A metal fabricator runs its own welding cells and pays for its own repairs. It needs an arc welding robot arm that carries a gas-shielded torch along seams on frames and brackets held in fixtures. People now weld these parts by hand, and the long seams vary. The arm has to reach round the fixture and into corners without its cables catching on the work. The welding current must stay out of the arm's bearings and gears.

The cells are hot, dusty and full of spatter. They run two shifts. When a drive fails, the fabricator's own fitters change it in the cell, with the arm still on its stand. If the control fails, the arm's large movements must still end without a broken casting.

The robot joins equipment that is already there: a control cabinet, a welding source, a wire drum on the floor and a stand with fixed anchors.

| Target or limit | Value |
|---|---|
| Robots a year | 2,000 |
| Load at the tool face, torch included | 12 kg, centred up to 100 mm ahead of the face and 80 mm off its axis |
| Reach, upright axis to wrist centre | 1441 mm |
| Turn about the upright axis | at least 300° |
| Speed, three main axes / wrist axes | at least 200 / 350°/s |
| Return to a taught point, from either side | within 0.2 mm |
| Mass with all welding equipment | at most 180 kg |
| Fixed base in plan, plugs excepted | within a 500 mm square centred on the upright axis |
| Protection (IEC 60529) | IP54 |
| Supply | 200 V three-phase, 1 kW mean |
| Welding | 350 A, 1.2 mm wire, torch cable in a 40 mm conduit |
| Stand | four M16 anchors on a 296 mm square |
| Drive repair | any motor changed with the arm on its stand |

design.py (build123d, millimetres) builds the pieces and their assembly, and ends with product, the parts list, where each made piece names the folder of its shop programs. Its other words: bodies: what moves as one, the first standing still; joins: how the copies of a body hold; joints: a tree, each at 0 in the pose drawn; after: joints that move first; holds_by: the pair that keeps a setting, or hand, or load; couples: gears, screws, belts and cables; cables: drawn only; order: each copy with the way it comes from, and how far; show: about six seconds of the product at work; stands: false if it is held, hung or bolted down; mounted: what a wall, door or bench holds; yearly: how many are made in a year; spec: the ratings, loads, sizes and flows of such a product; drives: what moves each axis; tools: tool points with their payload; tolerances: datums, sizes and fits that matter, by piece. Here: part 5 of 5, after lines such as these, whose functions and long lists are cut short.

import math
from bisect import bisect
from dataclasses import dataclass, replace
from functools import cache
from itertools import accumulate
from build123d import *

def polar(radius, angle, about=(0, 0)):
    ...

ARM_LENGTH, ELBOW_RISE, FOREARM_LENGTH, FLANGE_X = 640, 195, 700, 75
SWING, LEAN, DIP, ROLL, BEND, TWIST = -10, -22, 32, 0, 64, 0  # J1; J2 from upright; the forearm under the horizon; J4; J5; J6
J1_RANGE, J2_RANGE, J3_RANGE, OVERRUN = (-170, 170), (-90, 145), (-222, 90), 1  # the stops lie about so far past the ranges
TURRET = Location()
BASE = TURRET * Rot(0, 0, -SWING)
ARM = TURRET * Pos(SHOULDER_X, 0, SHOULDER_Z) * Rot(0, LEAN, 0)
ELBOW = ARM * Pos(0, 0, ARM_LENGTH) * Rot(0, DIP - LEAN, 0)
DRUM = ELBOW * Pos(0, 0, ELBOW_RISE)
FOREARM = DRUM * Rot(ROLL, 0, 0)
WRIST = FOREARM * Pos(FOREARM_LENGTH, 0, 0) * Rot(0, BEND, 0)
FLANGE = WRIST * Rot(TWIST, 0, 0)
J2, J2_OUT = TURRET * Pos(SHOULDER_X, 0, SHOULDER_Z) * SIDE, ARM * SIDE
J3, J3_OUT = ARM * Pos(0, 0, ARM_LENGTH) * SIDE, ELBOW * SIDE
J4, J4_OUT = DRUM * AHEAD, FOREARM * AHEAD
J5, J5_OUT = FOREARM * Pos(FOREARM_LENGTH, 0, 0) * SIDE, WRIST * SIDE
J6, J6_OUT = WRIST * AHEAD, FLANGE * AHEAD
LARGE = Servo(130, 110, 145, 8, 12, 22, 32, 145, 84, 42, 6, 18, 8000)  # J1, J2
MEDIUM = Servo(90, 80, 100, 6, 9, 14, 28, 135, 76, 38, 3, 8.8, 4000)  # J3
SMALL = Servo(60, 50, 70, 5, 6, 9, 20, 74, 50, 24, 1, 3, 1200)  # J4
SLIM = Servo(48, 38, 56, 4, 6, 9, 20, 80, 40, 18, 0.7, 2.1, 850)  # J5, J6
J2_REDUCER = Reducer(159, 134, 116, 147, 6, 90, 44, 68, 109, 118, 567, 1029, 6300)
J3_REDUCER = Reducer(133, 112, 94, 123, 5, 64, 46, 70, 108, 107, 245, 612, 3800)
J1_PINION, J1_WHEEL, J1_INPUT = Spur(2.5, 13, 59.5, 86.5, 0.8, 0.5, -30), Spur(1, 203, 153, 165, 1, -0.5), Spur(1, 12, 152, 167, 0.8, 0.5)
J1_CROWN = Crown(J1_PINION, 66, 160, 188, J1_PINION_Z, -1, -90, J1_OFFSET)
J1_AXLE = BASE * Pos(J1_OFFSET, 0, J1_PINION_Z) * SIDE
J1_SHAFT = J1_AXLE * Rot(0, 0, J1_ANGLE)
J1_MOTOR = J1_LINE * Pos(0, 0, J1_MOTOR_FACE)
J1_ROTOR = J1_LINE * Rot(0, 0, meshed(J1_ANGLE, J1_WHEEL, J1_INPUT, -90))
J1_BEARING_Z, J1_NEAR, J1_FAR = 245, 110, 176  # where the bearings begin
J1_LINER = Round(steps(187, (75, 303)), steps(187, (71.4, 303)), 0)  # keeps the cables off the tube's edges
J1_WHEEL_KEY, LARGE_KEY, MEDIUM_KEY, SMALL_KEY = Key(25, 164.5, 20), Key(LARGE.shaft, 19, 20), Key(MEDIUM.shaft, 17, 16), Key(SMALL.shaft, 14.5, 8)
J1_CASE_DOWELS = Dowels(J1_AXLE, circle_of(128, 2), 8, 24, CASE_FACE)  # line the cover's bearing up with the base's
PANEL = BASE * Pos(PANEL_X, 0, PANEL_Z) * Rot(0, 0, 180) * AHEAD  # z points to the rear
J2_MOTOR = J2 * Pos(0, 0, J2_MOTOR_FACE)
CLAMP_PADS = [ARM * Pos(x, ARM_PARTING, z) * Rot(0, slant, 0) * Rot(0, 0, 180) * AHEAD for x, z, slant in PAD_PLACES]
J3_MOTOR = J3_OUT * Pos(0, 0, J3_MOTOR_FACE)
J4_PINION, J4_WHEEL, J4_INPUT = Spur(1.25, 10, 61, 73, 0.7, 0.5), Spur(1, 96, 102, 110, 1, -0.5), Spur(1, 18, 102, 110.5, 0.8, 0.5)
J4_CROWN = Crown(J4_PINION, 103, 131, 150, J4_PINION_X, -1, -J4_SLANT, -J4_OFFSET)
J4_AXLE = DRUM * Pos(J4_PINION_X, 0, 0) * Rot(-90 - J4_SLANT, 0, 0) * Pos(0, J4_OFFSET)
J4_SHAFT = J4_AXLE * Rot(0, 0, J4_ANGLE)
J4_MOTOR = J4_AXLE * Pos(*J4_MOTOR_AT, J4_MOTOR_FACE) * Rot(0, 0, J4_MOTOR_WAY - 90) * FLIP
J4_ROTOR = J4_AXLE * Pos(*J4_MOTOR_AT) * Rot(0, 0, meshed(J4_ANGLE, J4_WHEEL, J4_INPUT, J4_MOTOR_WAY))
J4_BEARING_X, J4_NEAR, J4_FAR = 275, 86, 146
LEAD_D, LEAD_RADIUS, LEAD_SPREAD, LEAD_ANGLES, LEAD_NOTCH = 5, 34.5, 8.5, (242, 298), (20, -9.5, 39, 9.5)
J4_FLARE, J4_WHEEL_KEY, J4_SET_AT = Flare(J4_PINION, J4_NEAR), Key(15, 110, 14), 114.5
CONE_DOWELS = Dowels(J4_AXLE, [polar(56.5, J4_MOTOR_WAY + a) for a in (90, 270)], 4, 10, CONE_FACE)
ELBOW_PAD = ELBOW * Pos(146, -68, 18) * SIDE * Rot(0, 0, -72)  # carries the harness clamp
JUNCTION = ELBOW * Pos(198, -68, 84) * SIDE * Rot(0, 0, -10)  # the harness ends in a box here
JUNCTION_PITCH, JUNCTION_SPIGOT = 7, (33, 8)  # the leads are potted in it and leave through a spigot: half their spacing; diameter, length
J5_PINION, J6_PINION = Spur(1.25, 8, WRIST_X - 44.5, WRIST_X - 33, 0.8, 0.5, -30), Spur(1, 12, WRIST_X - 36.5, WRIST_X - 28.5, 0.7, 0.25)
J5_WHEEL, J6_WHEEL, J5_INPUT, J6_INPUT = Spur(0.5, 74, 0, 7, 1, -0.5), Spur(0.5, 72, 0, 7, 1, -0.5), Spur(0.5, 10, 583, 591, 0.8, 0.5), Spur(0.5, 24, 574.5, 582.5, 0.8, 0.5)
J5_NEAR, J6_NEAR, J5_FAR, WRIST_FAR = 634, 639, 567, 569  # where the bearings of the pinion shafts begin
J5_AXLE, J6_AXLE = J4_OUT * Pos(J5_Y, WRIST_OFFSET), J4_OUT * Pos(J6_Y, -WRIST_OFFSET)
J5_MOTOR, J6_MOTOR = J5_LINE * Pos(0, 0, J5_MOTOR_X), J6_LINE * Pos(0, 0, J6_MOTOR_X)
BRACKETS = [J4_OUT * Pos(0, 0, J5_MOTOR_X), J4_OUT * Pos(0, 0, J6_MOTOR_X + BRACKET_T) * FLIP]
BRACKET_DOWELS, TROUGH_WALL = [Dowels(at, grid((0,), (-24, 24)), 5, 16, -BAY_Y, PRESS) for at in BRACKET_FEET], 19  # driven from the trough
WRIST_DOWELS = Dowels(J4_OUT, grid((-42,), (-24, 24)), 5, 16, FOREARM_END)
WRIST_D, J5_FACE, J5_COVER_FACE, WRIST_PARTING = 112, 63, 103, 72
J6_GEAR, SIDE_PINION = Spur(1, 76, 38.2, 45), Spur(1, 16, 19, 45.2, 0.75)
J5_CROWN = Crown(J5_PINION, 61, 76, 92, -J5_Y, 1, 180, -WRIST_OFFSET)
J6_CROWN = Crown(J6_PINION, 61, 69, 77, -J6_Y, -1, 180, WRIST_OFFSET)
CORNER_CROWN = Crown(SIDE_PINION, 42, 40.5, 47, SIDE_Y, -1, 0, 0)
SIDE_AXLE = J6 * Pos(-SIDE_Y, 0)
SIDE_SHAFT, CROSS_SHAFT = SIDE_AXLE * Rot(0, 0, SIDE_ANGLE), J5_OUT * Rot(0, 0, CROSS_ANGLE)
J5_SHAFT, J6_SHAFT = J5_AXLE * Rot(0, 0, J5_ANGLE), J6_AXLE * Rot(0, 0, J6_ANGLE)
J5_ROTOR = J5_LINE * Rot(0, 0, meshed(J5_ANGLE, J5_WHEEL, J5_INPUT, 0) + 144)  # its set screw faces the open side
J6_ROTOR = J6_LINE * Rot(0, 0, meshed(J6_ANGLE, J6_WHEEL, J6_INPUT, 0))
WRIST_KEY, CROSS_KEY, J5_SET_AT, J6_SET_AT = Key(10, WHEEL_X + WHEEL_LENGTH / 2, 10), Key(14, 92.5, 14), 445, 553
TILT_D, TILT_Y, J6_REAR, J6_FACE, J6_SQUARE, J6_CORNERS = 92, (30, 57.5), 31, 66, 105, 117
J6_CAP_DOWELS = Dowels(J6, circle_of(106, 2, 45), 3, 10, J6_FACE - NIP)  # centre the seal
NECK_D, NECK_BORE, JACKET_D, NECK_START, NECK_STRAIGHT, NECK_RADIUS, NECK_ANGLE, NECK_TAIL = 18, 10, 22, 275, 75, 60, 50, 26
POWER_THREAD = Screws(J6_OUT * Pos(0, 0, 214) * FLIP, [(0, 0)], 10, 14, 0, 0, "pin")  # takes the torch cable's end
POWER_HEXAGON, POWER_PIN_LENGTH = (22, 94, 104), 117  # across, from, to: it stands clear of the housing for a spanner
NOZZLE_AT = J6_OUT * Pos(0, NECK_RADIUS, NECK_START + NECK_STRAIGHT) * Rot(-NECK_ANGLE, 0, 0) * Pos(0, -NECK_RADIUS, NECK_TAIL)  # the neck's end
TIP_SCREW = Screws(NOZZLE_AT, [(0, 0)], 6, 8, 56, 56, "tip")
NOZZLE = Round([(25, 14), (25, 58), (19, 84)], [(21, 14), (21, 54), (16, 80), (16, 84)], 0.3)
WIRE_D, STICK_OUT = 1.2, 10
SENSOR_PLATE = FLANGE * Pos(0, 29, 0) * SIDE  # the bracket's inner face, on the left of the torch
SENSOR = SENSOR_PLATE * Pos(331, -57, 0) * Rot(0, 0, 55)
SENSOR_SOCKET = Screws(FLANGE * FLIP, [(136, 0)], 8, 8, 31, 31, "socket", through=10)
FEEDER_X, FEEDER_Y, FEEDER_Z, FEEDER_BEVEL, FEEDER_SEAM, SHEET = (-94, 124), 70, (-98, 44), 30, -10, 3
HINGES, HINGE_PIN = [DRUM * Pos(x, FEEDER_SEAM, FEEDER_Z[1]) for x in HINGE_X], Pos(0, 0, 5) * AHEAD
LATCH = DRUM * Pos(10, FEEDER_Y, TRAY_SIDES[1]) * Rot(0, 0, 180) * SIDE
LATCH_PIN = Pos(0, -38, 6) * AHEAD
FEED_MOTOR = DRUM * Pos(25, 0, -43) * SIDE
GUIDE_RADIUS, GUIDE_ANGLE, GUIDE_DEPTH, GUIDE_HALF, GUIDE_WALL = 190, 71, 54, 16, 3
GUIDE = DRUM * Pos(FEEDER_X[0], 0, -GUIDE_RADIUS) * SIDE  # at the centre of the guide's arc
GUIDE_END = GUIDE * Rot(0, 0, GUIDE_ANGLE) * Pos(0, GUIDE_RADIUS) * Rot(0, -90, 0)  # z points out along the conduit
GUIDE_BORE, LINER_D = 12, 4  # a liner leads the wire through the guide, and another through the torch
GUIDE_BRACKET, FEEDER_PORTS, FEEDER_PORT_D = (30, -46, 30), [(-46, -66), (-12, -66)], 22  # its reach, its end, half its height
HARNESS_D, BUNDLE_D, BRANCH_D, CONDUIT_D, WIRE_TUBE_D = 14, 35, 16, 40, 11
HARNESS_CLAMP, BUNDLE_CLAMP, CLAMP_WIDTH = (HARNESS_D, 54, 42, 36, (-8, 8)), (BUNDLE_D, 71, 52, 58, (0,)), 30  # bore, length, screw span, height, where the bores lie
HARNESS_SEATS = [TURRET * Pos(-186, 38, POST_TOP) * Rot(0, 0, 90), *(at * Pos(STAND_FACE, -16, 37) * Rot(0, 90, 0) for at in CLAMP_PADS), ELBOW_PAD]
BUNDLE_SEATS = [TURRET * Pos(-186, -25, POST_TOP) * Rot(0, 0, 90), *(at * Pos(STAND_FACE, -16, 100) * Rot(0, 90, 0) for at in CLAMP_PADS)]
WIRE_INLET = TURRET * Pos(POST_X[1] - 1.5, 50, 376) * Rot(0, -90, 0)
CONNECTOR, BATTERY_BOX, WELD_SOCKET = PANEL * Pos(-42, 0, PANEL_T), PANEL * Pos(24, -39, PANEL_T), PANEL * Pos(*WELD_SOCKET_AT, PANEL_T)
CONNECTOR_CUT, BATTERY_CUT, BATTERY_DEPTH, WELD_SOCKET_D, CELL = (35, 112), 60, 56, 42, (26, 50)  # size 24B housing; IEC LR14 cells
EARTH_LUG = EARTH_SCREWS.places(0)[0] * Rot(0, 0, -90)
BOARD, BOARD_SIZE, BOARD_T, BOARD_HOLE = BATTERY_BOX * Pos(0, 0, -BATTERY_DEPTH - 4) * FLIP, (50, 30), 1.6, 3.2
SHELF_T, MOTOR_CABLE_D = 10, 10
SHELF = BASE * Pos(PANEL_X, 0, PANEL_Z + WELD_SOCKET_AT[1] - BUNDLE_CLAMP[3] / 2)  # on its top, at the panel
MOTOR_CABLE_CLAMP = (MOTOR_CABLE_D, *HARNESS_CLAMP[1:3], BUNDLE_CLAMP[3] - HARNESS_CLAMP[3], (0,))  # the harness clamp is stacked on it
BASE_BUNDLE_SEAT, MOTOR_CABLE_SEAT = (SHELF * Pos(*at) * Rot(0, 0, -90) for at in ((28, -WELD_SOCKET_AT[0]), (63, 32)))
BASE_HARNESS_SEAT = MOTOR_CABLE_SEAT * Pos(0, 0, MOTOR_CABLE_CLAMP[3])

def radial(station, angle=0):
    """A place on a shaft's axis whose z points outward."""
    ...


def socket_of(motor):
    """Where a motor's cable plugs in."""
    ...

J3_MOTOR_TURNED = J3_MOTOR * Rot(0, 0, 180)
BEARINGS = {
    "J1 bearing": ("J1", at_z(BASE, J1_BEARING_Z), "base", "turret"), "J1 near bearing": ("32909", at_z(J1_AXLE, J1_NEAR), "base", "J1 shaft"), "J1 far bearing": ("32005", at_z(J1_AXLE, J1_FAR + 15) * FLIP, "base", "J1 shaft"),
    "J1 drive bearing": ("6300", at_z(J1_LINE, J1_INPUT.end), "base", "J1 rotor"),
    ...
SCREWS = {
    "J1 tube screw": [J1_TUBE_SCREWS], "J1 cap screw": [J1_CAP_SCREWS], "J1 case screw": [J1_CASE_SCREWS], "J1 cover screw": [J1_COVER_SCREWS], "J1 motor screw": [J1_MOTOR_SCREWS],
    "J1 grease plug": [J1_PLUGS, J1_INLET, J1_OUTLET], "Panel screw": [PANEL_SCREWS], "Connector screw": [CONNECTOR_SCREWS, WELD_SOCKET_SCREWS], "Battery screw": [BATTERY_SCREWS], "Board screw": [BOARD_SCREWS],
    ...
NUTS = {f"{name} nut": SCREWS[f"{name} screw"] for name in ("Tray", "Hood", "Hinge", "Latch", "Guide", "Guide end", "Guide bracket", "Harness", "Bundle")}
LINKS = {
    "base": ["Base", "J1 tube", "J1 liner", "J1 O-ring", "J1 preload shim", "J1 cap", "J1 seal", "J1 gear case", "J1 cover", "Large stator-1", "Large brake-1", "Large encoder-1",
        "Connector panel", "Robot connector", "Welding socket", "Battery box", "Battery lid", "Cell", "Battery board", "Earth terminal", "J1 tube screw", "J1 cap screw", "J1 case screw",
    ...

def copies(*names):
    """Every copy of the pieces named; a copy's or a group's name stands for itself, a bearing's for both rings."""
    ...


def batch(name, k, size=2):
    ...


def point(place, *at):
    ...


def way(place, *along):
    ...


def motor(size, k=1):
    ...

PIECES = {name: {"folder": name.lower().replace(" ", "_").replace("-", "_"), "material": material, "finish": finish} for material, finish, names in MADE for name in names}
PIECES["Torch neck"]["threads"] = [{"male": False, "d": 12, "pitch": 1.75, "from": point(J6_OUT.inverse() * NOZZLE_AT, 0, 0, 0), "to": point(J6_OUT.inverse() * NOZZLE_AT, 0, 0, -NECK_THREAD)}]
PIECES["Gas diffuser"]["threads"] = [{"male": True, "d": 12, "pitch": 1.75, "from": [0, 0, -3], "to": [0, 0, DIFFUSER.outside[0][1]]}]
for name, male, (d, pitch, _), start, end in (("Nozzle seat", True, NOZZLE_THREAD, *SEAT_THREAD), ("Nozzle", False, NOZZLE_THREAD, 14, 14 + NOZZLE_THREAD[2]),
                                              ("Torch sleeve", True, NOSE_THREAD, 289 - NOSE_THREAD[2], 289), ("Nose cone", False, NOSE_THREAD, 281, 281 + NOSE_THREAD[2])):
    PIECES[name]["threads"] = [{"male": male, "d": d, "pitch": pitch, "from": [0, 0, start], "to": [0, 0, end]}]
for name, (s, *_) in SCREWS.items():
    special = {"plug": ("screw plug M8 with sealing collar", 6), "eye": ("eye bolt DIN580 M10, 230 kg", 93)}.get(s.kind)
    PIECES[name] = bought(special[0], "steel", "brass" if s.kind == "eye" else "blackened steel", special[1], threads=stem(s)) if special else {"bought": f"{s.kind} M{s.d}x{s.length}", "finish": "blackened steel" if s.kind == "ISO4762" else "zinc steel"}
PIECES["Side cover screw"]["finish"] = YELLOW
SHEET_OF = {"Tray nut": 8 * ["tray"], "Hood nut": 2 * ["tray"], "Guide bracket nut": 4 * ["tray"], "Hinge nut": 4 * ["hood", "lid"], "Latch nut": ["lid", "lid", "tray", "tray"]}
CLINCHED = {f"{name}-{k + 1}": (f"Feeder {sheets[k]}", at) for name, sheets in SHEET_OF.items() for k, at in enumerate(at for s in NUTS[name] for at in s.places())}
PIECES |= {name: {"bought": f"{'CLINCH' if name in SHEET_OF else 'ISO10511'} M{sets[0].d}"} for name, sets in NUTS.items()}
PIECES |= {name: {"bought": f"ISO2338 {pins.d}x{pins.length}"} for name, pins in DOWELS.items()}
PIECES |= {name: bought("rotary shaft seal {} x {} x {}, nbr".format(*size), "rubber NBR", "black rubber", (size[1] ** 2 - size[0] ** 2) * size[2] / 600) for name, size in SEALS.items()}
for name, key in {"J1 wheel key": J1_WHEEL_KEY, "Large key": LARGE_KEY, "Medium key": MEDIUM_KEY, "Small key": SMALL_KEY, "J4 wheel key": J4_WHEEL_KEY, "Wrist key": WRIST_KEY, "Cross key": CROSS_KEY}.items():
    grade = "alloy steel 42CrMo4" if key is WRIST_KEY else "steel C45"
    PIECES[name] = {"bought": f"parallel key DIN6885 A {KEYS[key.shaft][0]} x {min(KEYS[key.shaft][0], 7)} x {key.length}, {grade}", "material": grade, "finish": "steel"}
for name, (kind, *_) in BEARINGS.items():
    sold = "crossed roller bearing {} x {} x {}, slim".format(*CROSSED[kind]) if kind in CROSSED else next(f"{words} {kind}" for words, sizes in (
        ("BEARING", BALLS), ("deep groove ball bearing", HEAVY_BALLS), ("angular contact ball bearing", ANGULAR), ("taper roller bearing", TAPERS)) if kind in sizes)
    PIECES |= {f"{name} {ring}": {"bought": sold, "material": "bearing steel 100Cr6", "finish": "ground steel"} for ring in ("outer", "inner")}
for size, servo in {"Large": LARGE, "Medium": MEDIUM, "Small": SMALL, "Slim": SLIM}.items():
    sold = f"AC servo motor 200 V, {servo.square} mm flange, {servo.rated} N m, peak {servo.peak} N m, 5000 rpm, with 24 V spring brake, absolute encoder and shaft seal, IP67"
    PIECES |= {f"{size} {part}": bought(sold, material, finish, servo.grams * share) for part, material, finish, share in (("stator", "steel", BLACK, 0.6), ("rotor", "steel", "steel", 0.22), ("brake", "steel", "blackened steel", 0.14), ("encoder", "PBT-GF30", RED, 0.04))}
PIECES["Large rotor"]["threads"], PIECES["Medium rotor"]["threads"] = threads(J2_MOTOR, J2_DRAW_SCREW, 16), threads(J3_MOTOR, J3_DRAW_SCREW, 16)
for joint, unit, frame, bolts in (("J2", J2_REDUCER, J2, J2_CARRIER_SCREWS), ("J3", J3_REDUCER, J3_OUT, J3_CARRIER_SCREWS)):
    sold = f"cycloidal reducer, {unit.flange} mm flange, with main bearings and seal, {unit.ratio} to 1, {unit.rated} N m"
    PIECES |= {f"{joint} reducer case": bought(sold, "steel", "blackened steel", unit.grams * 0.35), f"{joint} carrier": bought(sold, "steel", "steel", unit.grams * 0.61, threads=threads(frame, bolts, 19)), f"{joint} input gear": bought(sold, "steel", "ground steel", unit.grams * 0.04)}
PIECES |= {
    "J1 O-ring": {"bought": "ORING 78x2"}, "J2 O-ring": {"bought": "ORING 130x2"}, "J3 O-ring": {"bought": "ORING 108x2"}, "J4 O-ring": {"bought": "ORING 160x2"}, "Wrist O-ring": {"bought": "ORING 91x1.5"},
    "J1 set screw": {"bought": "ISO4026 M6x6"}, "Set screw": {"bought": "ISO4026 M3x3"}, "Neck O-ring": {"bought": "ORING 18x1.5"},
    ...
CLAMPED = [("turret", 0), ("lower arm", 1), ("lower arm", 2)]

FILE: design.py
BODIES = {body: copies(*names) for body, names in LINKS.items()}
for name, (_, _, outer, inner) in BEARINGS.items():
    BODIES[outer].append(f"{name} outer-1")
    BODIES[inner].append(f"{name} inner-1")
for body, k in CLAMPED:
    BODIES[body] += [copy for kind in ("Harness", "Bundle") for part in ("clamp", "screw", "nut") for copy in batch(f"{kind} {part}", k)]
BODIES["lid"] += [copy for nut, (sheet, _) in CLINCHED.items() if sheet == "Feeder lid" for copy in (nut, nut.replace("nut", "screw"))]
BODIES["elbow"] = [copy for copy in BODIES["elbow"] if copy not in BODIES["lid"]] + batch("Harness clamp", 3)
BASE_CLAMPS = batch("Harness clamp", 4) + batch("Bundle clamp", 3)
BODIES["base"] += BASE_CLAMPS

# piece: what is pressed into it or on to it
PRESSED = {
    "Base": ["J1 near bearing outer", "J1 case dowel", "J1 stop pin-1"], "Turret": ["J1 stop pin-2", "J2 stop pin"], "J1 cover": ["J1 far bearing outer"], "J1 gear case": ["J1 cover dowel"], "J1 cap": ["J1 seal"], "J1 hub": ["J1 tube seal", "J1 bearing inner", "Turret dowel"],
    "J1 motor pinion": ["Large rotor-1", "J1 drive bearing inner"], "J1 pinion shaft": ["J1 near bearing inner", "J1 far bearing inner", "J1 wheel"], "Elbow housing": ["J4 near bearing outer", "J4 housing dowel", "Arm stop pin"], "J4 pinion housing": ["J4 far bearing outer"],
    "J4 pinion shaft": ["J4 near bearing inner", "J4 far bearing inner", "J4 wheel"], "J4 cap": ["J4 seal"], "J4 lid": ["J4 rear seal"], "J4 hub": ["J4 bearing inner"],
    "Forearm": ["Sleeve bush", "J6 pinion seal", "J5 far bearing outer", "J6 far bearing outer", "J5 drive bearing outer", "J5 drive seal", "Wrist dowel", "Bracket dowel"], "Wrist housing": ["J5 near bearing outer", "J6 near bearing outer"],
    "J5 pinion shaft": ["J5 near bearing inner", "J5 far bearing inner", "J5 wheel"], "J6 pinion shaft": ["J6 near bearing inner", "J6 far bearing inner", "J6 wheel"], "J5 drive shaft": ["J5 drive bearing inner"],
    "J5 cap": ["J5 seal"], "J5 ring gear": ["Cross near bearing outer", "Cross far bearing outer"], "Cross shaft": ["Cross near bearing inner", "Cross far bearing inner", "J6 ring gear"],
    "Wrist body": ["J6 rear seal", "Side needle bearing", "Side far bearing outer", "J5 seal track", "J6 cap dowel"], "Side pinion": ["Side far bearing inner"], "J6 cap": ["J6 seal"], "J6 ring gear": ["Cross outer bearing inner"],
    "Tool flange": ["J6 bearing inner", "Tool dowel"], "Torch housing": ["Torch sleeve"], "Torch sleeve": ["Power block"], "Nozzle insulator": ["Torch neck"]}


def put(place, travel, *names):
    """A step of assembly: the pieces come along z of that place, from so far off."""
    return {"put": copies(*names), "from": way(place, 0, 0, math.copysign(1, travel)), "travel": abs(travel)}


def wind_in(place, travel, pinion, name):
    """A helical pinion turns as it slides into its mesh."""
    return put(place, travel, name) | {"lead": round(math.pi * pinion.pitch / math.tan(math.radians(pinion.helix)), 3), "at": point(place, 0, 0, pinion.start)}


def first(*names):
    return {"put": copies(*names)}


def group(name, *order):
    return {"group": name, "steps": list(order)}


def fasten(name, *which):
    """The steps that drive a kind of screw, set by set, and run their nuts on."""
    out, done, nut = [], 0, name.replace("screw", "nut")
    for k, s in enumerate(SCREWS[name]):
        numbers, done = range(done + 1, done + len(s.points) + 1), done + len(s.points)
        if k in which or not which:
            out.append(put(s.places()[0], s.length + 2, *(f"{name}-{n}" for n in numbers)))
            if nut in NUTS and nut not in SHEET_OF:
                out.append(put(s.places()[0], s.grip - s.length - 1, *(f"{nut}-{n}" for n in numbers)))
    return out


def close_clamp(kind, seats, k):
    return [put(seats[k], 40, half) for half in batch(f"{kind} clamp", k)] + fasten(f"{kind} screw", k)


# Screws in tapped holes get medium thread locker. Joint faces round a gear room that have no O-ring get anaerobic flange sealant.
# J1, J2, J3, J4 and the wrist are each greased through an inlet, with the outlet plugs out. Every lip seal runs on a hardened and ground track.
ORDER = [
    first("Base"), group("cable tube", first("J1 tube"), put(BASE, 120, "J1 liner"), put(BASE, 110, "J1 O-ring")), put(BASE, -310, "@cable tube"), *fasten("J1 tube screw"),
    group("J1 output", first("J1 hub"), put(TURRET, -30, "J1 bearing"), put(TURRET, -30, "J1 clamp ring"), *fasten("J1 clamp screw"), put(TURRET, -30, "J1 shim"), put(TURRET, -30, "J1 ring gear"), *fasten("J1 ring screw"), put(TURRET, 20, "J1 tube seal"), put(TURRET, 20, "Turret dowel")), put(BASE, 100, "@J1 output"),
    group("J1 closure", first("J1 cap"), put(BASE, -40, "J1 seal")), put(BASE, 60, "@J1 closure"), *fasten("J1 cap screw"),
    group("J1 pinion", first("J1 pinion shaft"), put(J1_AXLE, -60, "J1 near bearing"), put(J1_SHAFT * J1_WHEEL_KEY.place, 15, "J1 wheel key")), wind_in(J1_AXLE, 120, J1_PINION, "@J1 pinion"),
    group("J1 drive", first(*motor("Large")), put(J1_ROTOR * LARGE_KEY.place, 15, "Large key-1"), put(J1_AXLE, 40, "J1 motor pinion"), put(J1_ROTOR * radial(0, 90), 15, "J1 set screw"), put(J1_AXLE, 80, "J1 gear case"), *fasten("J1 motor screw")),
    put(J1_AXLE, 30, "J1 case dowel"), put(J1_AXLE, 300, "@J1 drive"), *fasten("J1 case screw"), put(J1_AXLE, 50, "J1 wheel"), put(J1_AXLE, 30, "J1 far bearing"), put(J1_AXLE, 20, "J1 drive bearing"), put(J1_AXLE, 20, "J1 cover dowel"),
    group("J1 lid", first("J1 cover"), put(J1_AXLE, -50, "J1 preload shim")), put(J1_AXLE, 60, "@J1 lid"), *fasten("J1 cover screw"), *fasten("J1 grease plug"),
    group("panel", first("Connector panel"), put(PANEL, 70, "Robot connector", "Welding socket", "Battery box"), *fasten("Connector screw"), put(PANEL, 60, "Cell"), put(PANEL, 20, "Battery lid"), *fasten("Battery screw"),
          put(BOARD, 20, "Battery board"), *fasten("Board screw"), put(PANEL, -70, "Earth terminal"), *fasten("Earth screw"), put(PANEL, -70, "Cable shelf"), *fasten("Shelf screw"),
          *(put(SHELF, 40, half) for half in copies("Motor cable clamp", *BASE_CLAMPS)), *fasten("Base clamp screw")), put(PANEL, 120, "@panel"), *fasten("Panel screw"),
    put(BASE, 40, "J1 stop pin-1"), put(BASE, 40, "J1 buffer"), group("turret", first("Turret"), put(TURRET, -40, "J1 stop pin-2"), put(J2, 40, "J2 stop pin"), put(J2, 40, "J2 buffer")),
    put(TURRET, 80, "@turret"), *fasten("Turret screw"), *fasten("Turret long screw"), *fasten("J2 grease plug"), *fasten("Lifting eye"), *fasten("Transport plug"),
    group("J2 reducer", first("J2 reducer case", "J2 carrier"), put(J2, 30, "J2 O-ring")), group("J3 reducer", first("J3 reducer case", "J3 carrier"), put(J3, 30, "J3 O-ring")),
    group("arm", first("Lower arm"), put(J2, -20, "Core plug"), put(J2, -40, "@J2 reducer"), *fasten("J2 case screw"), put(J3, -40, "@J3 reducer"), *fasten("J3 case screw"), *fasten("Arm grease plug")), put(J2, 60, "@arm"), *fasten("J2 carrier screw"),
    group("J2 drive", first(*motor("Large", 2)), put(J2 * LARGE_KEY.place, 15, "Large key-2"), put(J2, 40, "J2 input gear"), *fasten("J2 draw screw")), put(J2, -220, "@J2 drive"), *fasten("J2 motor screw"),
    group("elbow", first("Elbow housing"), put(J3, 40, "Arm stop pin"), put(J3, 40, "Arm buffer")), put(J3, -60, "@elbow"), *fasten("J3 carrier screw"),
    group("J3 drive", first(*motor("Medium")), put(J3_OUT * MEDIUM_KEY.place, 15, "Medium key"), put(J3, 40, "J3 input gear"), *fasten("J3 draw screw")), put(J3, -180, "@J3 drive"), *fasten("J3 motor screw"), *fasten("J3 grease plug"),
    group("J6 output", first("Tool flange"), put(J6, -20, "J6 bearing"), put(J6, -20, "J6 collar"), put(J6, -20, "J6 gear"), *fasten("J6 gear screw"), put(J6, 15, "Tool dowel")),
    group("J6 closure", first("J6 cap"), put(J6, 15, "J6 seal")),
    group("side drive", first("Side pinion"), put(J6, -15, "Side far bearing")),
    group("hand", first("Wrist body"), put(J5, 20, "J5 seal track"), put(J6, 15, "J6 cap dowel"), put(J6, 45, "J6 rear seal"), put(J6, -110, "Side needle bearing"), put(J6, -110, "@side drive"), put(J6, -20, "Side plug"), put(J6, 45, "@J6 output"), put(J6, 25, "@J6 closure"), *fasten("J6 cap screw")),
    group("corner gear", first("Cross shaft"), put(J5, 40, "Corner shim")),
    group("J5 output", first("J5 ring gear"), put(J5, -15, "J5 shim"), put(J5, -15, "Cross near bearing"), put(J5, 20, "Cross spacer"), put(J5, 15, "Cross far bearing"), put(J5, -45, "@corner gear"), put(J5, 20, "J6 shim"), put(CROSS_SHAFT * CROSS_KEY.place, 10, "Cross key")),
    group("J5 closure", first("J5 cap"), put(J5, -15, "J5 seal")), group("J6 ring", first("J6 ring gear"), put(J5, 20, "Cross outer bearing")),
    *(group(f"{joint} pinion", first(f"{joint} pinion shaft"), put(at * WRIST_KEY.place, 10, f"Wrist key-{k}"), put(at, -30, f"{joint} wheel"), put(at, -15, f"{joint} far bearing"), *([put(at, 45, "J5 near bearing")] if joint == "J5" else [])) for joint, at, k in (("J5", J5_SHAFT, 1), ("J6", J6_SHAFT, 2))),
    group("wrist", first("Wrist housing"), put(J5, -40, "J5 bearing"), put(J5, -40, "@J5 closure"), *fasten("J5 cap screw"), put(J5, -50, "@hand"), put(J5, 70, "@J5 output"), *fasten("J5 ring screw"),
          put(J4_OUT, -120, "J6 near bearing"),  # it could not pass the J5 wheel; the housing is warmed by 60 degrees, so that the J6 pinion shaft slides into it
          wind_in(J5_AXLE, -120, J5_PINION, "@J5 pinion"), put(J4_OUT, -120, "@J6 pinion"), put(J5, 35, "@J6 ring"), put(J5, 20, "Cross shaft washer"), *fasten("Cross shaft screw")),
    group("wrist lid", first("Wrist cover"), put(J5, -15, "Wrist O-ring")),
    group("J6 drive", first(*motor("Slim", 2)), put(J6_ROTOR * SMALL_KEY.place, 10, "Small key-3"), put(J4_OUT, 25, "J6 motor pinion"), put(J6_ROTOR * radial(0, 90), 10, "Set screw-3"), put(J4_OUT, 50, "Motor bracket-2"), *fasten("Wrist motor screw", 1)),
    group("J5 drive", first(*motor("Slim")), put(J5_ROTOR * SMALL_KEY.place, 10, "Small key-2"), put(J4_OUT, 30, "Motor bracket-1"), *fasten("Wrist motor screw", 0)),
    group("forearm", first("Forearm"), put(J4_OUT, -120, "Sleeve bush"), put(J4_OUT, 15, "J5 drive seal"), put(J4_OUT, 15, "J5 drive bearing"), put(J4_OUT, 20, "J6 pinion seal"), put(J4_OUT, 15, "J5 preload shim"), put(J4_OUT, 20, "Wrist dowel"),
          {"put": ["J5 drive shaft-1"], "path": [way(FOREARM, -56, 0, 0), way(FOREARM, 0, -60, 0)]},  # a tube backs the bearing's inner ring from the open wrist end
          put(J4_OUT, 30, "@wrist"), *fasten("Wrist screw"),
          {"put": ["@J6 drive"], "path": [way(FOREARM, -34, 0, 0), way(FOREARM, 0, 0, -110)]}, put(J5, -25, *batch("Bracket dowel", 1)), *fasten("Bracket screw", 1),
          {"put": ["@J5 drive"], "path": [way(FOREARM, -11.5, 0, 0), way(FOREARM, 0, -90, 0)]}, put(J5, -25, *batch("Bracket dowel", 0)), *fasten("Bracket screw", 0), put(J5_ROTOR * radial(0, 90), 5, "Set screw-2"),
          put(J5, 90, "Side cover"), *fasten("Side cover screw"), put(J5, 20, "@wrist lid"), *fasten("Wrist cover screw"), *fasten("Wrist grease plug")),
    group("J4 output", first("J4 hub"), put(J4, -60, "J4 bearing"), put(J4, -50, "J4 spacer")), put(J4, 60, "@J4 output"),
    group("J4 closure", first("J4 cap"), put(J4, 15, "J4 seal")), put(J4, 30, "@J4 closure"), *fasten("J4 cap screw"),
    put(J4, -90, "J4 ring gear"), put(J4, -80, "J4 seal track"), put(J4, 30, "@forearm"), *fasten("Root screw"),
    group("J4 pinion", first("J4 pinion shaft"), put(J4_AXLE, -40, "J4 near bearing"), put(J4_SHAFT * J4_WHEEL_KEY.place, 12, "J4 wheel key"), put(J4_AXLE, 60, "J4 wheel"), put(J4_AXLE, 15, "J4 far bearing")), put(J4_AXLE, 70, "@J4 pinion"),
    put(J4_AXLE, 15, "J4 housing dowel"), put(J4_AXLE, 60, "J4 pinion housing"), *fasten("J4 housing screw"),
    group("J4 drive", first(*motor("Small")), put(J4_ROTOR * SMALL_KEY.place, 10, "Small key-1"), put(J4_AXLE, -25, "J4 motor pinion"), put(J4_ROTOR * radial(0, 90), 10, "Set screw-1")), put(J4_AXLE, 80, "@J4 drive"), *fasten("J4 motor screw"),
    group("rear lid", first("J4 lid"), put(J4, 20, "J4 rear seal"), put(J4, 40, "J4 O-ring")), put(J4, -50, "@rear lid"), *fasten("J4 lid screw"), *fasten("J4 grease plug"),
    *({"put": [f"Lead grommet-{k + 1}"], "path": [way(J4, *polar(-20, angle), 0), way(J4, 0, 0, -30)]} for k, angle in enumerate(LEAD_ANGLES)), put(J4, -260, "J4 sleeve"), *fasten("Sleeve screw"),
    put(DRUM, 60, "Feeder saddle"), *fasten("Saddle screw"),
    group("guide", first("Guide half-2"), put(GUIDE, 40, "Wire coupling"), put(GUIDE, 40, "Guide half-1"), *fasten("Guide screw")),
    group("wire drive", first("Wire drive"), put(FEED_MOTOR, -20, "Feed roll"), put(FEED_MOTOR, 20, "Feed motor"), *fasten("Feed motor screw")),
    *(group(sheet, first(sheet), *({"put": [nut], "path": [way(at, 0, 0, -4), way(DRUM, 0, 0, 150 if sheet == "Feeder tray" else -120)]} for nut, (host, at) in CLINCHED.items() if host == sheet)) for sheet in ("Feeder tray", "Feeder hood", "Feeder lid")),
    group("feeder", first("@Feeder tray"), put(J4, -20, "Grommet"), put(J4, -20, "Guide bracket"), *fasten("Guide bracket screw"), put(J4, -50, "@guide"), *fasten("Guide end screw"),
          put(DRUM, 150, "@wire drive"), *fasten("Wire drive screw"), put(DRUM, 150, "Gas valve"), *fasten("Valve screw")),
    put(DRUM, 60, "@feeder"), *fasten("Tray screw"), put(DRUM, 120, "@Feeder hood"), *fasten("Hood screw"), put(DRUM, 70, "@Feeder lid"),
    *(put(DRUM, 20, f"Hood leaf-{k}", f"Lid leaf-{k}") for k in (1, 2)), *fasten("Hinge screw"), put(LATCH, 20, "Latch keeper"), put(LATCH, 20, "Latch base", "Latch lever"), *fasten("Latch screw"),
    group("torch", first("Torch housing"), put(J6, -170, "Torch sleeve"), put(J6, -170, "Power block"), put(J6_OUT * radial(0, 270), 20, "Torch pin"), put(J6, -120, "Power pin"),
          put(J6, 30, "Neck O-ring"), put(J6, 80, "Torch neck"), *fasten("Neck clamp screw"), {"put": copies("Neck jacket"), "along": "Torch neck-1"}, {"put": copies("Nose cone"), "along": "Neck jacket-1"},
          put(NOZZLE_AT, 20, "Nozzle insulator"), group("nozzle holder", first("Gas diffuser"), *(put(NOZZLE_AT, -70, name) for name in ("Spatter guard", "Nozzle seat", "Nozzle washer"))), put(NOZZLE_AT, 60, "@nozzle holder"),
          put(NOZZLE_AT, 15, "Contact tip"), put(NOZZLE_AT, 80, "Nozzle"), put(J6, -15, "Breakaway disc"), *fasten("Disc screw"), put(J6, -15, "Torch mount"), *fasten("Torch screw")),
    put(J6, 30, "@torch"), *(put(J6, 30, screw) for screw in copies("Tool screw")), put(SENSOR_SOCKET.at, 15, "Sensor socket"),
    group("sensor", first("Sensor bracket"), put(SENSOR, 30, "Seam sensor"), *fasten("Sensor screw")), put(SENSOR_PLATE, -50, "@sensor"), *fasten("Sensor bracket screw"),
    put(TURRET, 40, "Cable post"), *fasten("Post screw"), put(WIRE_INLET, 30, "Wire inlet"), put(WIRE_INLET, -22, "Wire inlet nut"), put(JUNCTION, 30, "Junction box"), *fasten("Junction screw"),
    *(put(at, 30, f"Stand-off-{k + 1}") for k, at in enumerate(CLAMP_PADS)), *fasten("Stand-off screw"),
    *(step for _, k in CLAMPED for step in close_clamp("Harness", HARNESS_SEATS, k) + close_clamp("Bundle", BUNDLE_SEATS, k)), *close_clamp("Harness", HARNESS_SEATS, 3), *fasten("Elbow clamp screw")]


def hinge(name, on, moves, place, station, along=1, reach=None):
    return {"name": name, "type": "hinge", "on": on, "moves": moves, "at": point(place, 0, 0, station), "axis": way(place, 0, 0, along), **({"range": reach} if reach else {})}


def geared(follows, drive, ratio, *between, **more):
    return {"follows": follows, "drive": drive, "ratio": ratio, "between": copies(*between), **more}


def drive(joint, size, k, servo, ratio, speed, limits, **more):
    """Torques at the joint: the motor's through gearing of 80% efficiency, or what the gears bear if that is less; the amplifier's current limit is set to it."""
    rated, peak = (min(round(0.8 * torque * abs(ratio)), limit) for torque, limit in zip((servo.rated, servo.peak), limits))
    return {"joint": joint, "by": motor(size, k)[:2], "rated": rated, "peak": peak, "speed": speed, "brake": True, **more}


J1_STAGE, J4_STAGE, J5_STAGE, J6_STAGE, SIDE_STAGE = (-a.teeth / b.teeth for a, b in ((J1_WHEEL, J1_INPUT), (J4_WHEEL, J4_INPUT), (J5_WHEEL, J5_INPUT), (J6_WHEEL, J6_INPUT), (J6_GEAR, SIDE_PINION)))


def via(body, place, at, along):
    return [body, point(place, *at), way(place, *Vector(along).normalized())]


def cable(d, *through, finish="black rubber"):
    return {"d": d, "finish": finish, "through": list(through)}


def in_clamp(body, seat, clamp, lane=0):
    """Straight through a clamp, from one mouth to the other."""
    return [via(body, seat, (-lane, end * CLAMP_WIDTH / 2, clamp[3] / 2), (0, 1, 0)) for end in (-1, 1)]


def through_j1(low, high):
    """Beside the welding bundle in the J1 tube, from a place at its foot to one at its head."""
    return via("base", BASE, (*low, 195), (0.44, -0.14, 1)), via("turret", TURRET, (*high, 300), UP)


def harness(lane, *in_tube):
    """One of the two cables from the connector, up through J1, round J2 in a loop, along the arm and over J3."""
    high = HARNESS_CLAMP[3] / 2
    return cable(
        HARNESS_D, via("base", CONNECTOR, (8 - lane, 44, -16), DOWN), *in_clamp("base", BASE_HARNESS_SEAT, HARNESS_CLAMP, lane), *through_j1(*in_tube),
        via("turret", TURRET, (-70, 24 - lane, 412 + lane / 2), (-1, 0, 0.45)), *in_clamp("turret", HARNESS_SEATS[0], HARNESS_CLAMP, lane),
        *(via(body, TURRET, Vector(at) + Vector(apart) * math.copysign(1, lane), along) for body, at, apart, along in HARNESS_LOOP),
        *in_clamp("lower arm", HARNESS_SEATS[1], HARNESS_CLAMP, lane), via("lower arm", ARM, (-160 - lane, -169, 410), (0.12, 0, 1)), via("lower arm", HARNESS_SEATS[2], (-lane, 0, high), (0, 1, 0)),
        via("lower arm", ARM, (-42, -181, 688 + lane), (1, -0.1, 0)), via("lower arm", ARM, (43 + 0.8 * lane, -184, 638 + 0.6 * lane), (0.6, 0.15, -0.8)), via("elbow", ELBOW, (104, -128, 14 + lane), (0.5, 1, -0.1)),
        via("elbow", ELBOW_PAD, (-lane, 0, high), (0, 1, 0)), via("elbow", JUNCTION, (-lane, -24, high), (0, 1, 0)))


def wave(start, end, swing):
    """A lead's slack inside J4: it swings out round the sleeve and back, 220 long over 154, which is what half a turn each way takes."""
    spot = lambda t: Vector(176 + 154 * t, *polar(LEAD_RADIUS, start + (end - start) * t + swing * math.sin(math.pi * t) ** 2))
    return [via(*(("elbow", DRUM) if k < 5 else ("forearm", FOREARM)), spot(k / 10), spot(k / 10 + 0.01) - spot(k / 10 - 0.01)) for k in range(1, 11)]


def wrist_lead(k, lane, motor_at, *bay):
    """From the junction box, beside the J4 sleeve where it can twist, to a wrist motor. Lane -1 carries power and brake, lane 1 the encoder."""
    side, gap, angle = 2 * k - 1, 2.6 * lane, LEAD_ANGLES[k] + lane * LEAD_SPREAD
    (y, z), (x, _, station), row = polar(LEAD_RADIUS, angle), socket_of(SLIM), 5.5 * side + gap
    return cable(
        LEAD_D, *(via("elbow", JUNCTION, (JUNCTION_PITCH * side, JUNCTION_PITCH + gap, -down), DOWN) for down in (JUNCTION_SPIGOT[1], 36 + 4 * side)), via("elbow", ELBOW, (166, 10 + 4 * side, 48 + 1.3 * gap), (-1, 0.5, -0.6)),
        via("elbow", ELBOW, (135 - row, 52, 34), (0, 1, 0.1)), via("elbow", ELBOW, (135 - row, 68, 76), (0, -0.5, 1)), via("elbow", DRUM, (134, y + 4, z - 28), (0, -0.4, 1)),
        *(via("elbow", DRUM, (along, y, z), FORWARD) for along in (153, 173)), *wave(angle, 244 + 17 * side + lane * LEAD_SPREAD, 125 * side),
        *(via("forearm", FOREARM, Vector(at) + Vector(apart) * lane, along) for at, apart, along in bay), via("forearm", motor_at, (x + 2.5, -6.2, station + gap), (0, 1, 0)))


def branch(k, *inside):
    """One of the welding bundle's two branches, in through the feeder's rear wall."""
    (y, z), (*on_arm, on_elbow) = FEEDER_PORTS[k], BRANCH_LOOPS[k]
    return cable(
        BRANCH_D, via("lower arm", BUNDLE_END, ((1 - 2 * k) * (BRANCH_D + 1) / 2, 0, 0), (0, 1, 0)), *(via("lower arm", ARM, *at) for at in on_arm), via("elbow", DRUM, *on_elbow),
        *(via("elbow", DRUM, (FEEDER_X[0] + x, y, z), FORWARD) for x in (-10, 12)), *(via("elbow", DRUM, *at) for at in inside))


def in_feeder(d, *through):
    return cable(d, *(via("elbow", DRUM, *at) for at in through))


def plugged(body, motor_at, servo):
    return via(body, motor_at, socket_of(servo), FORWARD)


FORWARD, UP, DOWN = (1, 0, 0), (0, 0, 1), (0, 0, -1)
# The wire conduit is 1600 long, which the farthest pose of J2 and J3 takes at a radius of 100. Its slack lies loose in a loop behind the turret, in a chafe sleeve
WIRE_LOOP = [((-126, -46, 537), (1, -0.1, -0.7)), ((-54, -39, 417), (-0.1, -0.1, -1)), ((-193, -127, 307), (-1, 0, 0)), ((-285, -39, 336), (0, 1, 0.3))]
# The two harness cables have 845 between post and arm, for the whole range of J2. Their loop: body, middle of the pair, from there to one cable, direction
HARNESS_LOOP = [("turret", (-266, 3, 394), (8, -2, -1), (-0.36, -0.91, -1)), ("turret", (-217, -79, 348), (7, 4, -5), (1, -0.43, 0.1)), ("turret", (-26, -104, 345), (1, 6, -5), (1, -0.16, -0.29)),
                ("turret", (36, -156, 356), (3, -1, -8), (0.31, -1, 0.35)), ("lower arm", (17, -213, 423), (-3, -6, -5), (-0.68, -0.07, 1))]
# The welding bundle has 820 between post and arm: it bends at a radius of 95 at full reach, and of 60 at the end of J2
BUNDLE_LOOP = [((-310, -20, 366), (-0.2, 0, -1)), ((-260, -105, 252), (0.6, -1, -0.1)), ((-150, -285, 367), UP)]
# It rises from its clamp in the base on an arc and leaves the liner close to the J1 axis, so that its bend to the post turns with the turret: 475 lie between that clamp and the post
BUNDLE_RADIUS, BUNDLE_TILT = 110, 10.5
# It divides just past its last clamp on the arm
BUNDLE_RISE, BUNDLE_END = BASE_BUNDLE_SEAT * Pos(0, CLAMP_WIDTH / 2, BUNDLE_CLAMP[3] / 2) * Rot(0, -BUNDLE_TILT, 0) * Pos(0, 0, BUNDLE_RADIUS), BUNDLE_SEATS[2] * Pos(0, CLAMP_WIDTH, BUNDLE_CLAMP[3] / 2)
# The branches have 615 and 655 from that clamp to their cord grips. Round the castings J3 takes 595 and 650 at one end, and 455 and 470 at the other; the slack stands in a loop beside the arm's head
BRANCH_LOOPS = [[((-155, -186, 646), (0.65, -0.36, 0.67)), ((-48, -298, 684), (0.76, -0.29, 0.58)), ((-11, -292, 718), (0.56, 0.52, 0.64)), ((-147, -61, -78), (0.67, 0.6, 0.44))],
                [((-156, -193, 668), (0.69, -0.52, 0.51)), ((-47, -272, 705), (0.8, 0, 0.6)), ((-12, -247, 747), (0.24, 0.75, 0.62)), ((-189, -58, -134), (0.07, 0.77, 0.63))]]
# Supply rails, all from the controller's cabinet through the robot connector unless said otherwise:
#   motor power, 200 V three-phase from the six-axis servo amplifier: J1 and J2 30 A peak, J3 15 A, J4 6 A, J5 and J6 4 A
#   brakes, 24 V 3 A from the amplifier's brake output; they close without power, and the stop button on the cabinet cuts this rail and the motor power
#   encoders, 5 V 1.8 A and a serial line each to the amplifier's encoder inputs; 6 V 0.2 mA from four cells through the battery board keeps their counts
#   welding current 350 A, feed motor 42 V 3 A, gas valve and seam sensor 24 V 0.4 A: from the welding source through the welding socket
#   The cabinet and the welding source fuse their rails; the cells have a 200 mA fuse and a diode on the board. Each motor cable has an earth core, and the panel an earth screw of its own.
#   A collision, which the amplifier reads from the motors' currents, or the stop button also opens the welding source's start contact.
#   The welding current returns through the work, not through the robot.
# J1 and J2 have a cable each from the connector (power, brake, encoder). The two harness cables (power and brakes; encoders) are spliced and potted in the junction box,
# which has no plugs: one lead runs from it to each of J3 and J4, and two to each of J5 and J6. The welding bundle divides below the feeder; current, gas, wire and the sensor's cores go on in the torch conduit.
CABLES = [
    cable(MOTOR_CABLE_D, via("base", CONNECTOR, (0, -28, -16), DOWN), plugged("base", J1_MOTOR, LARGE)),
    cable(MOTOR_CABLE_D, via("base", CONNECTOR, (8, 15, -16), DOWN), *in_clamp("base", MOTOR_CABLE_SEAT, MOTOR_CABLE_CLAMP), *through_j1((14, 21), (19, 23)),
          via("turret", TURRET, (10, 66, 368), (-0.7, 0.8, 0.5)), via("turret", TURRET, (-42, 102, 418), UP), plugged("turret", J2_MOTOR, LARGE)),
    harness(HARNESS_CLAMP[4][0], (-10, 19), (-18, 21)), harness(HARNESS_CLAMP[4][1], (2, 27), (4, 28)),
    cable(4, via("base", CONNECTOR, (4, 48, -16), DOWN), via("base", PANEL, (-25, 56, -38), (1, 0.6, 0)), via("base", PANEL, (-12, 64, -20), UP), via("base", EARTH_LUG, (0, -19, 2.6), (0, 1, 0)), finish="green plastic"),
    *(cable(1.5, via("base", BATTERY_BOX, (x, 22, -BATTERY_DEPTH), DOWN), via("base", BOARD, (x, -10, 8), DOWN), finish=f"{colour} plastic") for x, colour in ((-1.3, "red"), (1.3, "black"))),
    *(cable(1.5, via("base", BOARD, (x, 10, 8), UP), via("base", PANEL, (-16, -52 + x, -66), (-0.5, 0, 1)), via("base", CONNECTOR, (12, -52 + x, -16), UP), finish=f"{colour} plastic") for x, colour in ((-1.3, "red"), (1.3, "black"))),
    cable(8, via("elbow", JUNCTION, (JUNCTION_PITCH, -JUNCTION_PITCH, -JUNCTION_SPIGOT[1]), DOWN), via("elbow", JUNCTION, (6, -6, -34), DOWN), via("elbow", ELBOW, (160, 0, 22), (-1, 0.3, -0.7)), via("elbow", ELBOW, (112, 56, 0), (-0.4, 1, 0)), plugged("elbow", J3_MOTOR_TURNED, MEDIUM)),
    cable(6, via("elbow", JUNCTION, (-JUNCTION_PITCH, -JUNCTION_PITCH, -JUNCTION_SPIGOT[1]), DOWN), via("elbow", JUNCTION, (-6, -6, -34), DOWN), via("elbow", ELBOW, (156, 0, 34), (-1, 0.3, -0.6)), via("elbow", ELBOW, (112, 56, 26), (-0.1, 1, 0)), plugged("elbow", J4_MOTOR, SMALL)),
    *(wrist_lead(0, lane, J5_MOTOR, ((352, -52, -20), (3, 0, -1), (0.3, -1, 0))) for lane in (-1, 1)),
    *(wrist_lead(1, lane, J6_MOTOR, ((376, -46, -32), (1, 3, -1), (1, -0.6, 0)), ((436, -76, -39), (0, 3, -1), (1, -0.5, 0))) for lane in (-1, 1)),
    cable(BUNDLE_D, via("base", WELD_SOCKET, (0, 0, -6), DOWN), *(via("base", BUNDLE_RISE * Rot(90 * k / 4, 0, 0), (0, 0, -BUNDLE_RADIUS), (0, 1, 0)) for k in range(5)),
          via("turret", TURRET, (3, 0, J1_LINER.outside[-1][1]), (-0.05, 0, 1)), via("turret", TURRET, (-41, -8, 395), (-1, -0.2, 1)), *in_clamp("turret", BUNDLE_SEATS[0], BUNDLE_CLAMP),
          *(via("turret", TURRET, *at) for at in BUNDLE_LOOP), via("lower arm", BUNDLE_SEATS[1], (0, 0, BUNDLE_CLAMP[3] / 2), (0, 1, 0)),
          via("lower arm", BUNDLE_SEATS[2], (0, 0, BUNDLE_CLAMP[3] / 2), (0, 1, 0)), via("lower arm", BUNDLE_END, (0, 0, 0), (0, 1, 0))),
    branch(0), branch(1, ((-46, 6, -68), FORWARD), ((44, 6, -68), FORWARD), ((92, 0, -20), UP)),  # gas hose and control cores in a sheath; the welding cable, to the torch socket
    in_feeder(6, ((-82, -46, -70), FORWARD), ((-65, -14, -86), (0, 1, 0)), ((-65, 24, -85), (0, 1, 0))),  # gas to the valve
    in_feeder(6, ((-50, 36, -84), (1, 0, 0.1)), ((70, 46, -46), (0.6, 0, 1)), ((92, 20, 0), (0, -1, 0))),  # gas from the valve to the torch socket
    in_feeder(4, ((-82, -43, -62), FORWARD), ((-66, -12, -50), (0, 1, 0)), ((-65, 25, -56), (0, 1, 0))),  # two cores to the valve's coil
    in_feeder(4, ((-82, -50, -64), FORWARD), ((-14, -42, -43), FORWARD)),  # four to the feed motor and its tacho
    in_feeder(3, ((-82, -47, -61), FORWARD), ((-20, -50, 2), (1, 0, 0.5)), ((70, -46, 6), FORWARD), ((92, -20, 0), (0, 1, 0))),  # four to the torch socket, for the seam sensor
    cable(LINER_D, via("elbow", GUIDE_END, (0, 0, 20), DOWN), *(via("elbow", GUIDE * Rot(0, 0, GUIDE_ANGLE * k / 3), (0, GUIDE_RADIUS, 0), FORWARD) for k in (3, 2, 1, 0)), via("elbow", DRUM, (-40, 0, 0), FORWARD), finish="white plastic"),
    cable(LINER_D, via("flange", POWER_THREAD.at, (0, 0, POWER_PIN_LENGTH), DOWN), via("flange", J6_OUT, (0, 0, NECK_START + NECK_STRAIGHT), UP), *(via("flange", NOZZLE_AT, (0, 0, z), UP) for z in (-NECK_TAIL, TIP_SCREW.face - TIP_SCREW.length)), finish="steel"),
    cable(WIRE_D, *(via("flange", NOZZLE_AT, (0, 0, z), UP) for z in (TIP_SCREW.face - TIP_SCREW.length, NOZZLE.outside[-1][1] + STICK_OUT)), finish="copper"),  # the welding wire
    cable(CONDUIT_D, via("elbow", DRUM, (104, 0, 0), FORWARD), via("forearm", FOREARM, (420, 0, 0), FORWARD), via("forearm", FOREARM, (596, 12, 30), (1, 0, 0.05)), via("wrist", WRIST, (34, 0, 0), FORWARD), via("flange", POWER_THREAD.at, (0, 0, POWER_PIN_LENGTH), DOWN)),
    cable(6, via("flange", SENSOR_SOCKET.places()[0], (0, 0, 5), UP), via("flange", FLANGE, (215, 14, -108), (1, 0.1, -0.6)), via("flange", SENSOR, (-70, 0, 8), FORWARD), finish="#27463c rubber"),

    cable(WIRE_TUBE_D, via("elbow", GUIDE_END, (0, 0, 22), UP), via("elbow", TURRET, (-517, 0, 959), DOWN), via("lower arm", TURRET, (-325, -10, 667), (1, -0.15, -0.85)),
          *(via("turret", TURRET, *at) for at in WIRE_LOOP), *(via("turret", WIRE_INLET, (0, 0, z), DOWN) for z in (24, 8)), finish="#6db52c plastic"),
    cable(WIRE_TUBE_D + 2, *(via("turret", TURRET, *at) for at in WIRE_LOOP[1:]), via("turret", WIRE_INLET, (0, 0, 24), DOWN))]

# Both holes of a pair are reamed in one set-up, and gauged from their joint face and from each other; the long forearm holds less, and its mates make up for it
DOWEL_POSITION, FOREARM_POSITION, MATE_POSITION = 0.02, 0.022, 0.015


def dowelled(frame, side, *sets, position=DOWEL_POSITION):
    """A piece's close dowel holes; side: where it lies from the joint face. The first pair and its face are the datums."""
    spots = [point(frame.inverse() * pins.at, x, y, pins.face + side * pins.d / 2) for pins in sets for x, y in pins.points]
    pins = sets[0]
    one, other = (Vector(*at, pins.face) for at in pins.points)
    on_face = point(frame.inverse() * pins.at, *(one + (other - one).normalized() * pins.d))
    return {"datums": [on_face, *spots[:2]], "features": [{"at": spot, "size": "H7", "position": position} for spot in spots]}


TOLERANCES = {
    "Base": dowelled(BASE, -1, J1_CASE_DOWELS), "J1 gear case": dowelled(J1_AXLE, 1, J1_CASE_DOWELS),
    "Elbow housing": dowelled(ELBOW, -1, CONE_DOWELS), "J4 pinion housing": dowelled(J4_AXLE, 1, CONE_DOWELS),
    "Forearm": dowelled(FOREARM, -1, WRIST_DOWELS, *BRACKET_DOWELS, position=FOREARM_POSITION),
    "Wrist housing": dowelled(FOREARM, 1, WRIST_DOWELS, position=MATE_POSITION), "Motor bracket": dowelled(BRACKETS[0], 1, BRACKET_DOWELS[0], position=MATE_POSITION),
    "Wrist body": dowelled(WRIST, -1, J6_CAP_DOWELS), "J6 cap": dowelled(J6, 1, replace(J6_CAP_DOWELS, face=J6_FACE))}

product = {
    "name": "Six-axis hollow-wrist arc welding robot",
    "yearly": 2000,
    "pieces": PIECES,
    "bodies": BODIES,
    "joins": [[copy, f"{piece}-1", "press"] for piece, others in PRESSED.items() for copy in copies(*others)]
    + [[*copies(*pair), "glue"] for pair in (("J1 buffer", "J1 stop pin-1"), ("J2 buffer", "J2 stop pin"), ("Arm buffer", "Arm stop pin"), ("J1 liner", "J1 tube"), ("Side plug", "Wrist body"), ("Torch pin", "Torch housing"))]
    + [[plug, "Lower arm-1", "snap"] for plug in copies("Core plug")]
    + [[nut, f"{sheet}-1", "press"] for nut, (sheet, _) in CLINCHED.items()],
    "joints": [  # the controller ends the axes' ranges; on J1 to J3 buffered stops back it up
        hinge("J1", "base", "turret", BASE, J1_BEARING_Z + 6, 1, [end - SWING for end in J1_RANGE]),
        hinge("J2", "turret", "lower arm", J2, 77, -1, [end - LEAN for end in J2_RANGE]),
        hinge("J3", "lower arm", "elbow", J3, 77, -1, [end - DIP + LEAN for end in J3_RANGE]),
        hinge("J4", "elbow", "forearm", J4, J4_BEARING_X + 4, 1, [-190 - ROLL, 190 - ROLL]),
        hinge("J5", "forearm", "wrist", J5, J5_FACE + 4, -1, [-180 - BEND, 180 - BEND]),  # the bare wrist's; with torch and conduit the controller keeps to 140 each way
        hinge("J6", "wrist", "flange", J6, J6_FACE - 4, 1, [-450 - TWIST, 450 - TWIST]),  # the bare wrist's; the sensor's cores bear about 270 each way
        hinge("latch", "elbow", "latch", LATCH * LATCH_PIN, 0, 1, [0, 178]) | {"holds_by": copies("Latch base", "Latch lever")},
        hinge("lid", "elbow", "lid", HINGES[0] * HINGE_PIN, 0, 1, [0, 167]) | {"holds_by": ["Hood leaf-1", "Lid leaf-1"], "after": {"latch": 90}},
        *(hinge(body, on, body, place, station) for body, on, place, station in (
            ("J1 shaft", "base", J1_AXLE, J1_NEAR + 6), ("J1 rotor", "base", J1_MOTOR, -10), ("J2 rotor", "turret", J2_MOTOR, -10), ("J3 rotor", "elbow", J3_MOTOR, -10), ("J4 shaft", "elbow", J4_AXLE, 90), ("J4 rotor", "elbow", J4_ROTOR, 128),
            ("J5 shaft", "forearm", J5_AXLE, J5_NEAR + 3), ("J5 rotor", "forearm", J5_MOTOR, -5), ("side shaft", "wrist", SIDE_AXLE, -33), ("cross shaft", "wrist", J5_OUT, 66), ("J6 shaft", "forearm", J6_AXLE, J6_NEAR + 3), ("J6 rotor", "forearm", J6_MOTOR, -5)))],
    "couples": [
        geared("J1 shaft", "J1", J1_CROWN.ratio, "J1 pinion shaft", "J1 ring gear"), geared("J1 rotor", "J1 shaft", J1_STAGE, "J1 motor pinion", "J1 wheel"),
        geared("J2 rotor", "J2", J2_REDUCER.ratio, "J2 input gear", "J2 reducer case", unit=True), geared("J3 rotor", "J3", -J3_REDUCER.ratio, "J3 input gear", "J3 carrier", unit=True),
        geared("J4 shaft", "J4", J4_CROWN.ratio, "J4 pinion shaft", "J4 ring gear"), geared("J4 rotor", "J4 shaft", J4_STAGE, "J4 motor pinion", "J4 wheel"),
        geared("J5 shaft", "J5", J5_CROWN.ratio, "J5 pinion shaft", "J5 ring gear"), geared("J5 rotor", "J5 shaft", J5_STAGE, "J5 drive shaft", "J5 wheel"),
        geared("side shaft", "J6", SIDE_STAGE, "Side pinion", "J6 gear"), geared("cross shaft", "side shaft", 1 / CORNER_CROWN.ratio, "Cross shaft", "Side pinion"),
        geared("J6 shaft", "cross shaft", -J6_CROWN.ratio, "J6 pinion shaft", "J6 ring gear"),
        geared("J6 rotor", "J6 shaft", J6_STAGE, "J6 motor pinion", "J6 wheel")],
    "drives": [
        drive("J1", "Large", 1, LARGE, J1_STAGE * J1_CROWN.ratio, 260, (400, 650)),
        drive("J2", "Large", 2, LARGE, J2_REDUCER.ratio, 240, (J2_REDUCER.rated, J2_REDUCER.peak)),
        drive("J3", "Medium", 1, MEDIUM, J3_REDUCER.ratio, 260, (J3_REDUCER.rated, J3_REDUCER.peak)),
        drive("J4", "Small", 1, SMALL, J4_STAGE * J4_CROWN.ratio, 430, (50, 110)),
        drive("J5", "Slim", 1, SLIM, J5_STAGE * J5_CROWN.ratio, 450, (30, 47)),
        drive("J6", "Slim", 2, SLIM, J6_STAGE * J6_CROWN.ratio * SIDE_STAGE / CORNER_CROWN.ratio, 720, (13, 22), **{"with": "J5"})],
    "tools": [{"on": "Tool flange-1", "at": point(J6_OUT, 0, 0, FLANGE_X), "payload_kg": 12}],
    "tolerances": TOLERANCES,
    "cables": CABLES,
    "order": ORDER,  # each cable is laid and plugged before the cover, lid or clamp over it is closed
    "show": [
        {"move": {"J1": -28, "J2": 44, "J3": -48, "J4": -20, "J5": -14, "J6": -150}, "seconds": 1.3},
        {"move": {"J1": 0, "J2": 34, "J3": -34, "J4": 0, "J5": -18, "J6": -180}, "seconds": 1.2, "steady": True},
        {"move": {"J1": 28, "J2": 44, "J3": -48, "J4": 20, "J5": -14, "J6": -210}, "seconds": 1.2, "steady": True},
        {"move": {"J1": 60, "J2": 14, "J3": -44, "J4": 175, "J5": -110, "J6": 0}, "seconds": 1.4},
        {"move": {"J1": 0, "J2": 0, "J3": 0, "J4": 0, "J5": 0, "J6": 0}, "seconds": 1.2}],
    "stands": False,
    "mounted": ["Base-1"],
    "spec": {"grams": 155000, "volts": 200, "watts": 1000,
             "ip": 54,  # of the body; the wrist's gear rooms and the motors are sealed to IP67, and the feeder's case is not sealed
             "flows": [{"of": "argon", "bar": 0.2, "in": point(POWER_THREAD.at, 0, 0, 14), "out": point(NOZZLE_AT, 6.5, 0, 62), "bore": 2}]},  # the gas runs in the ring round the wire's liner
}
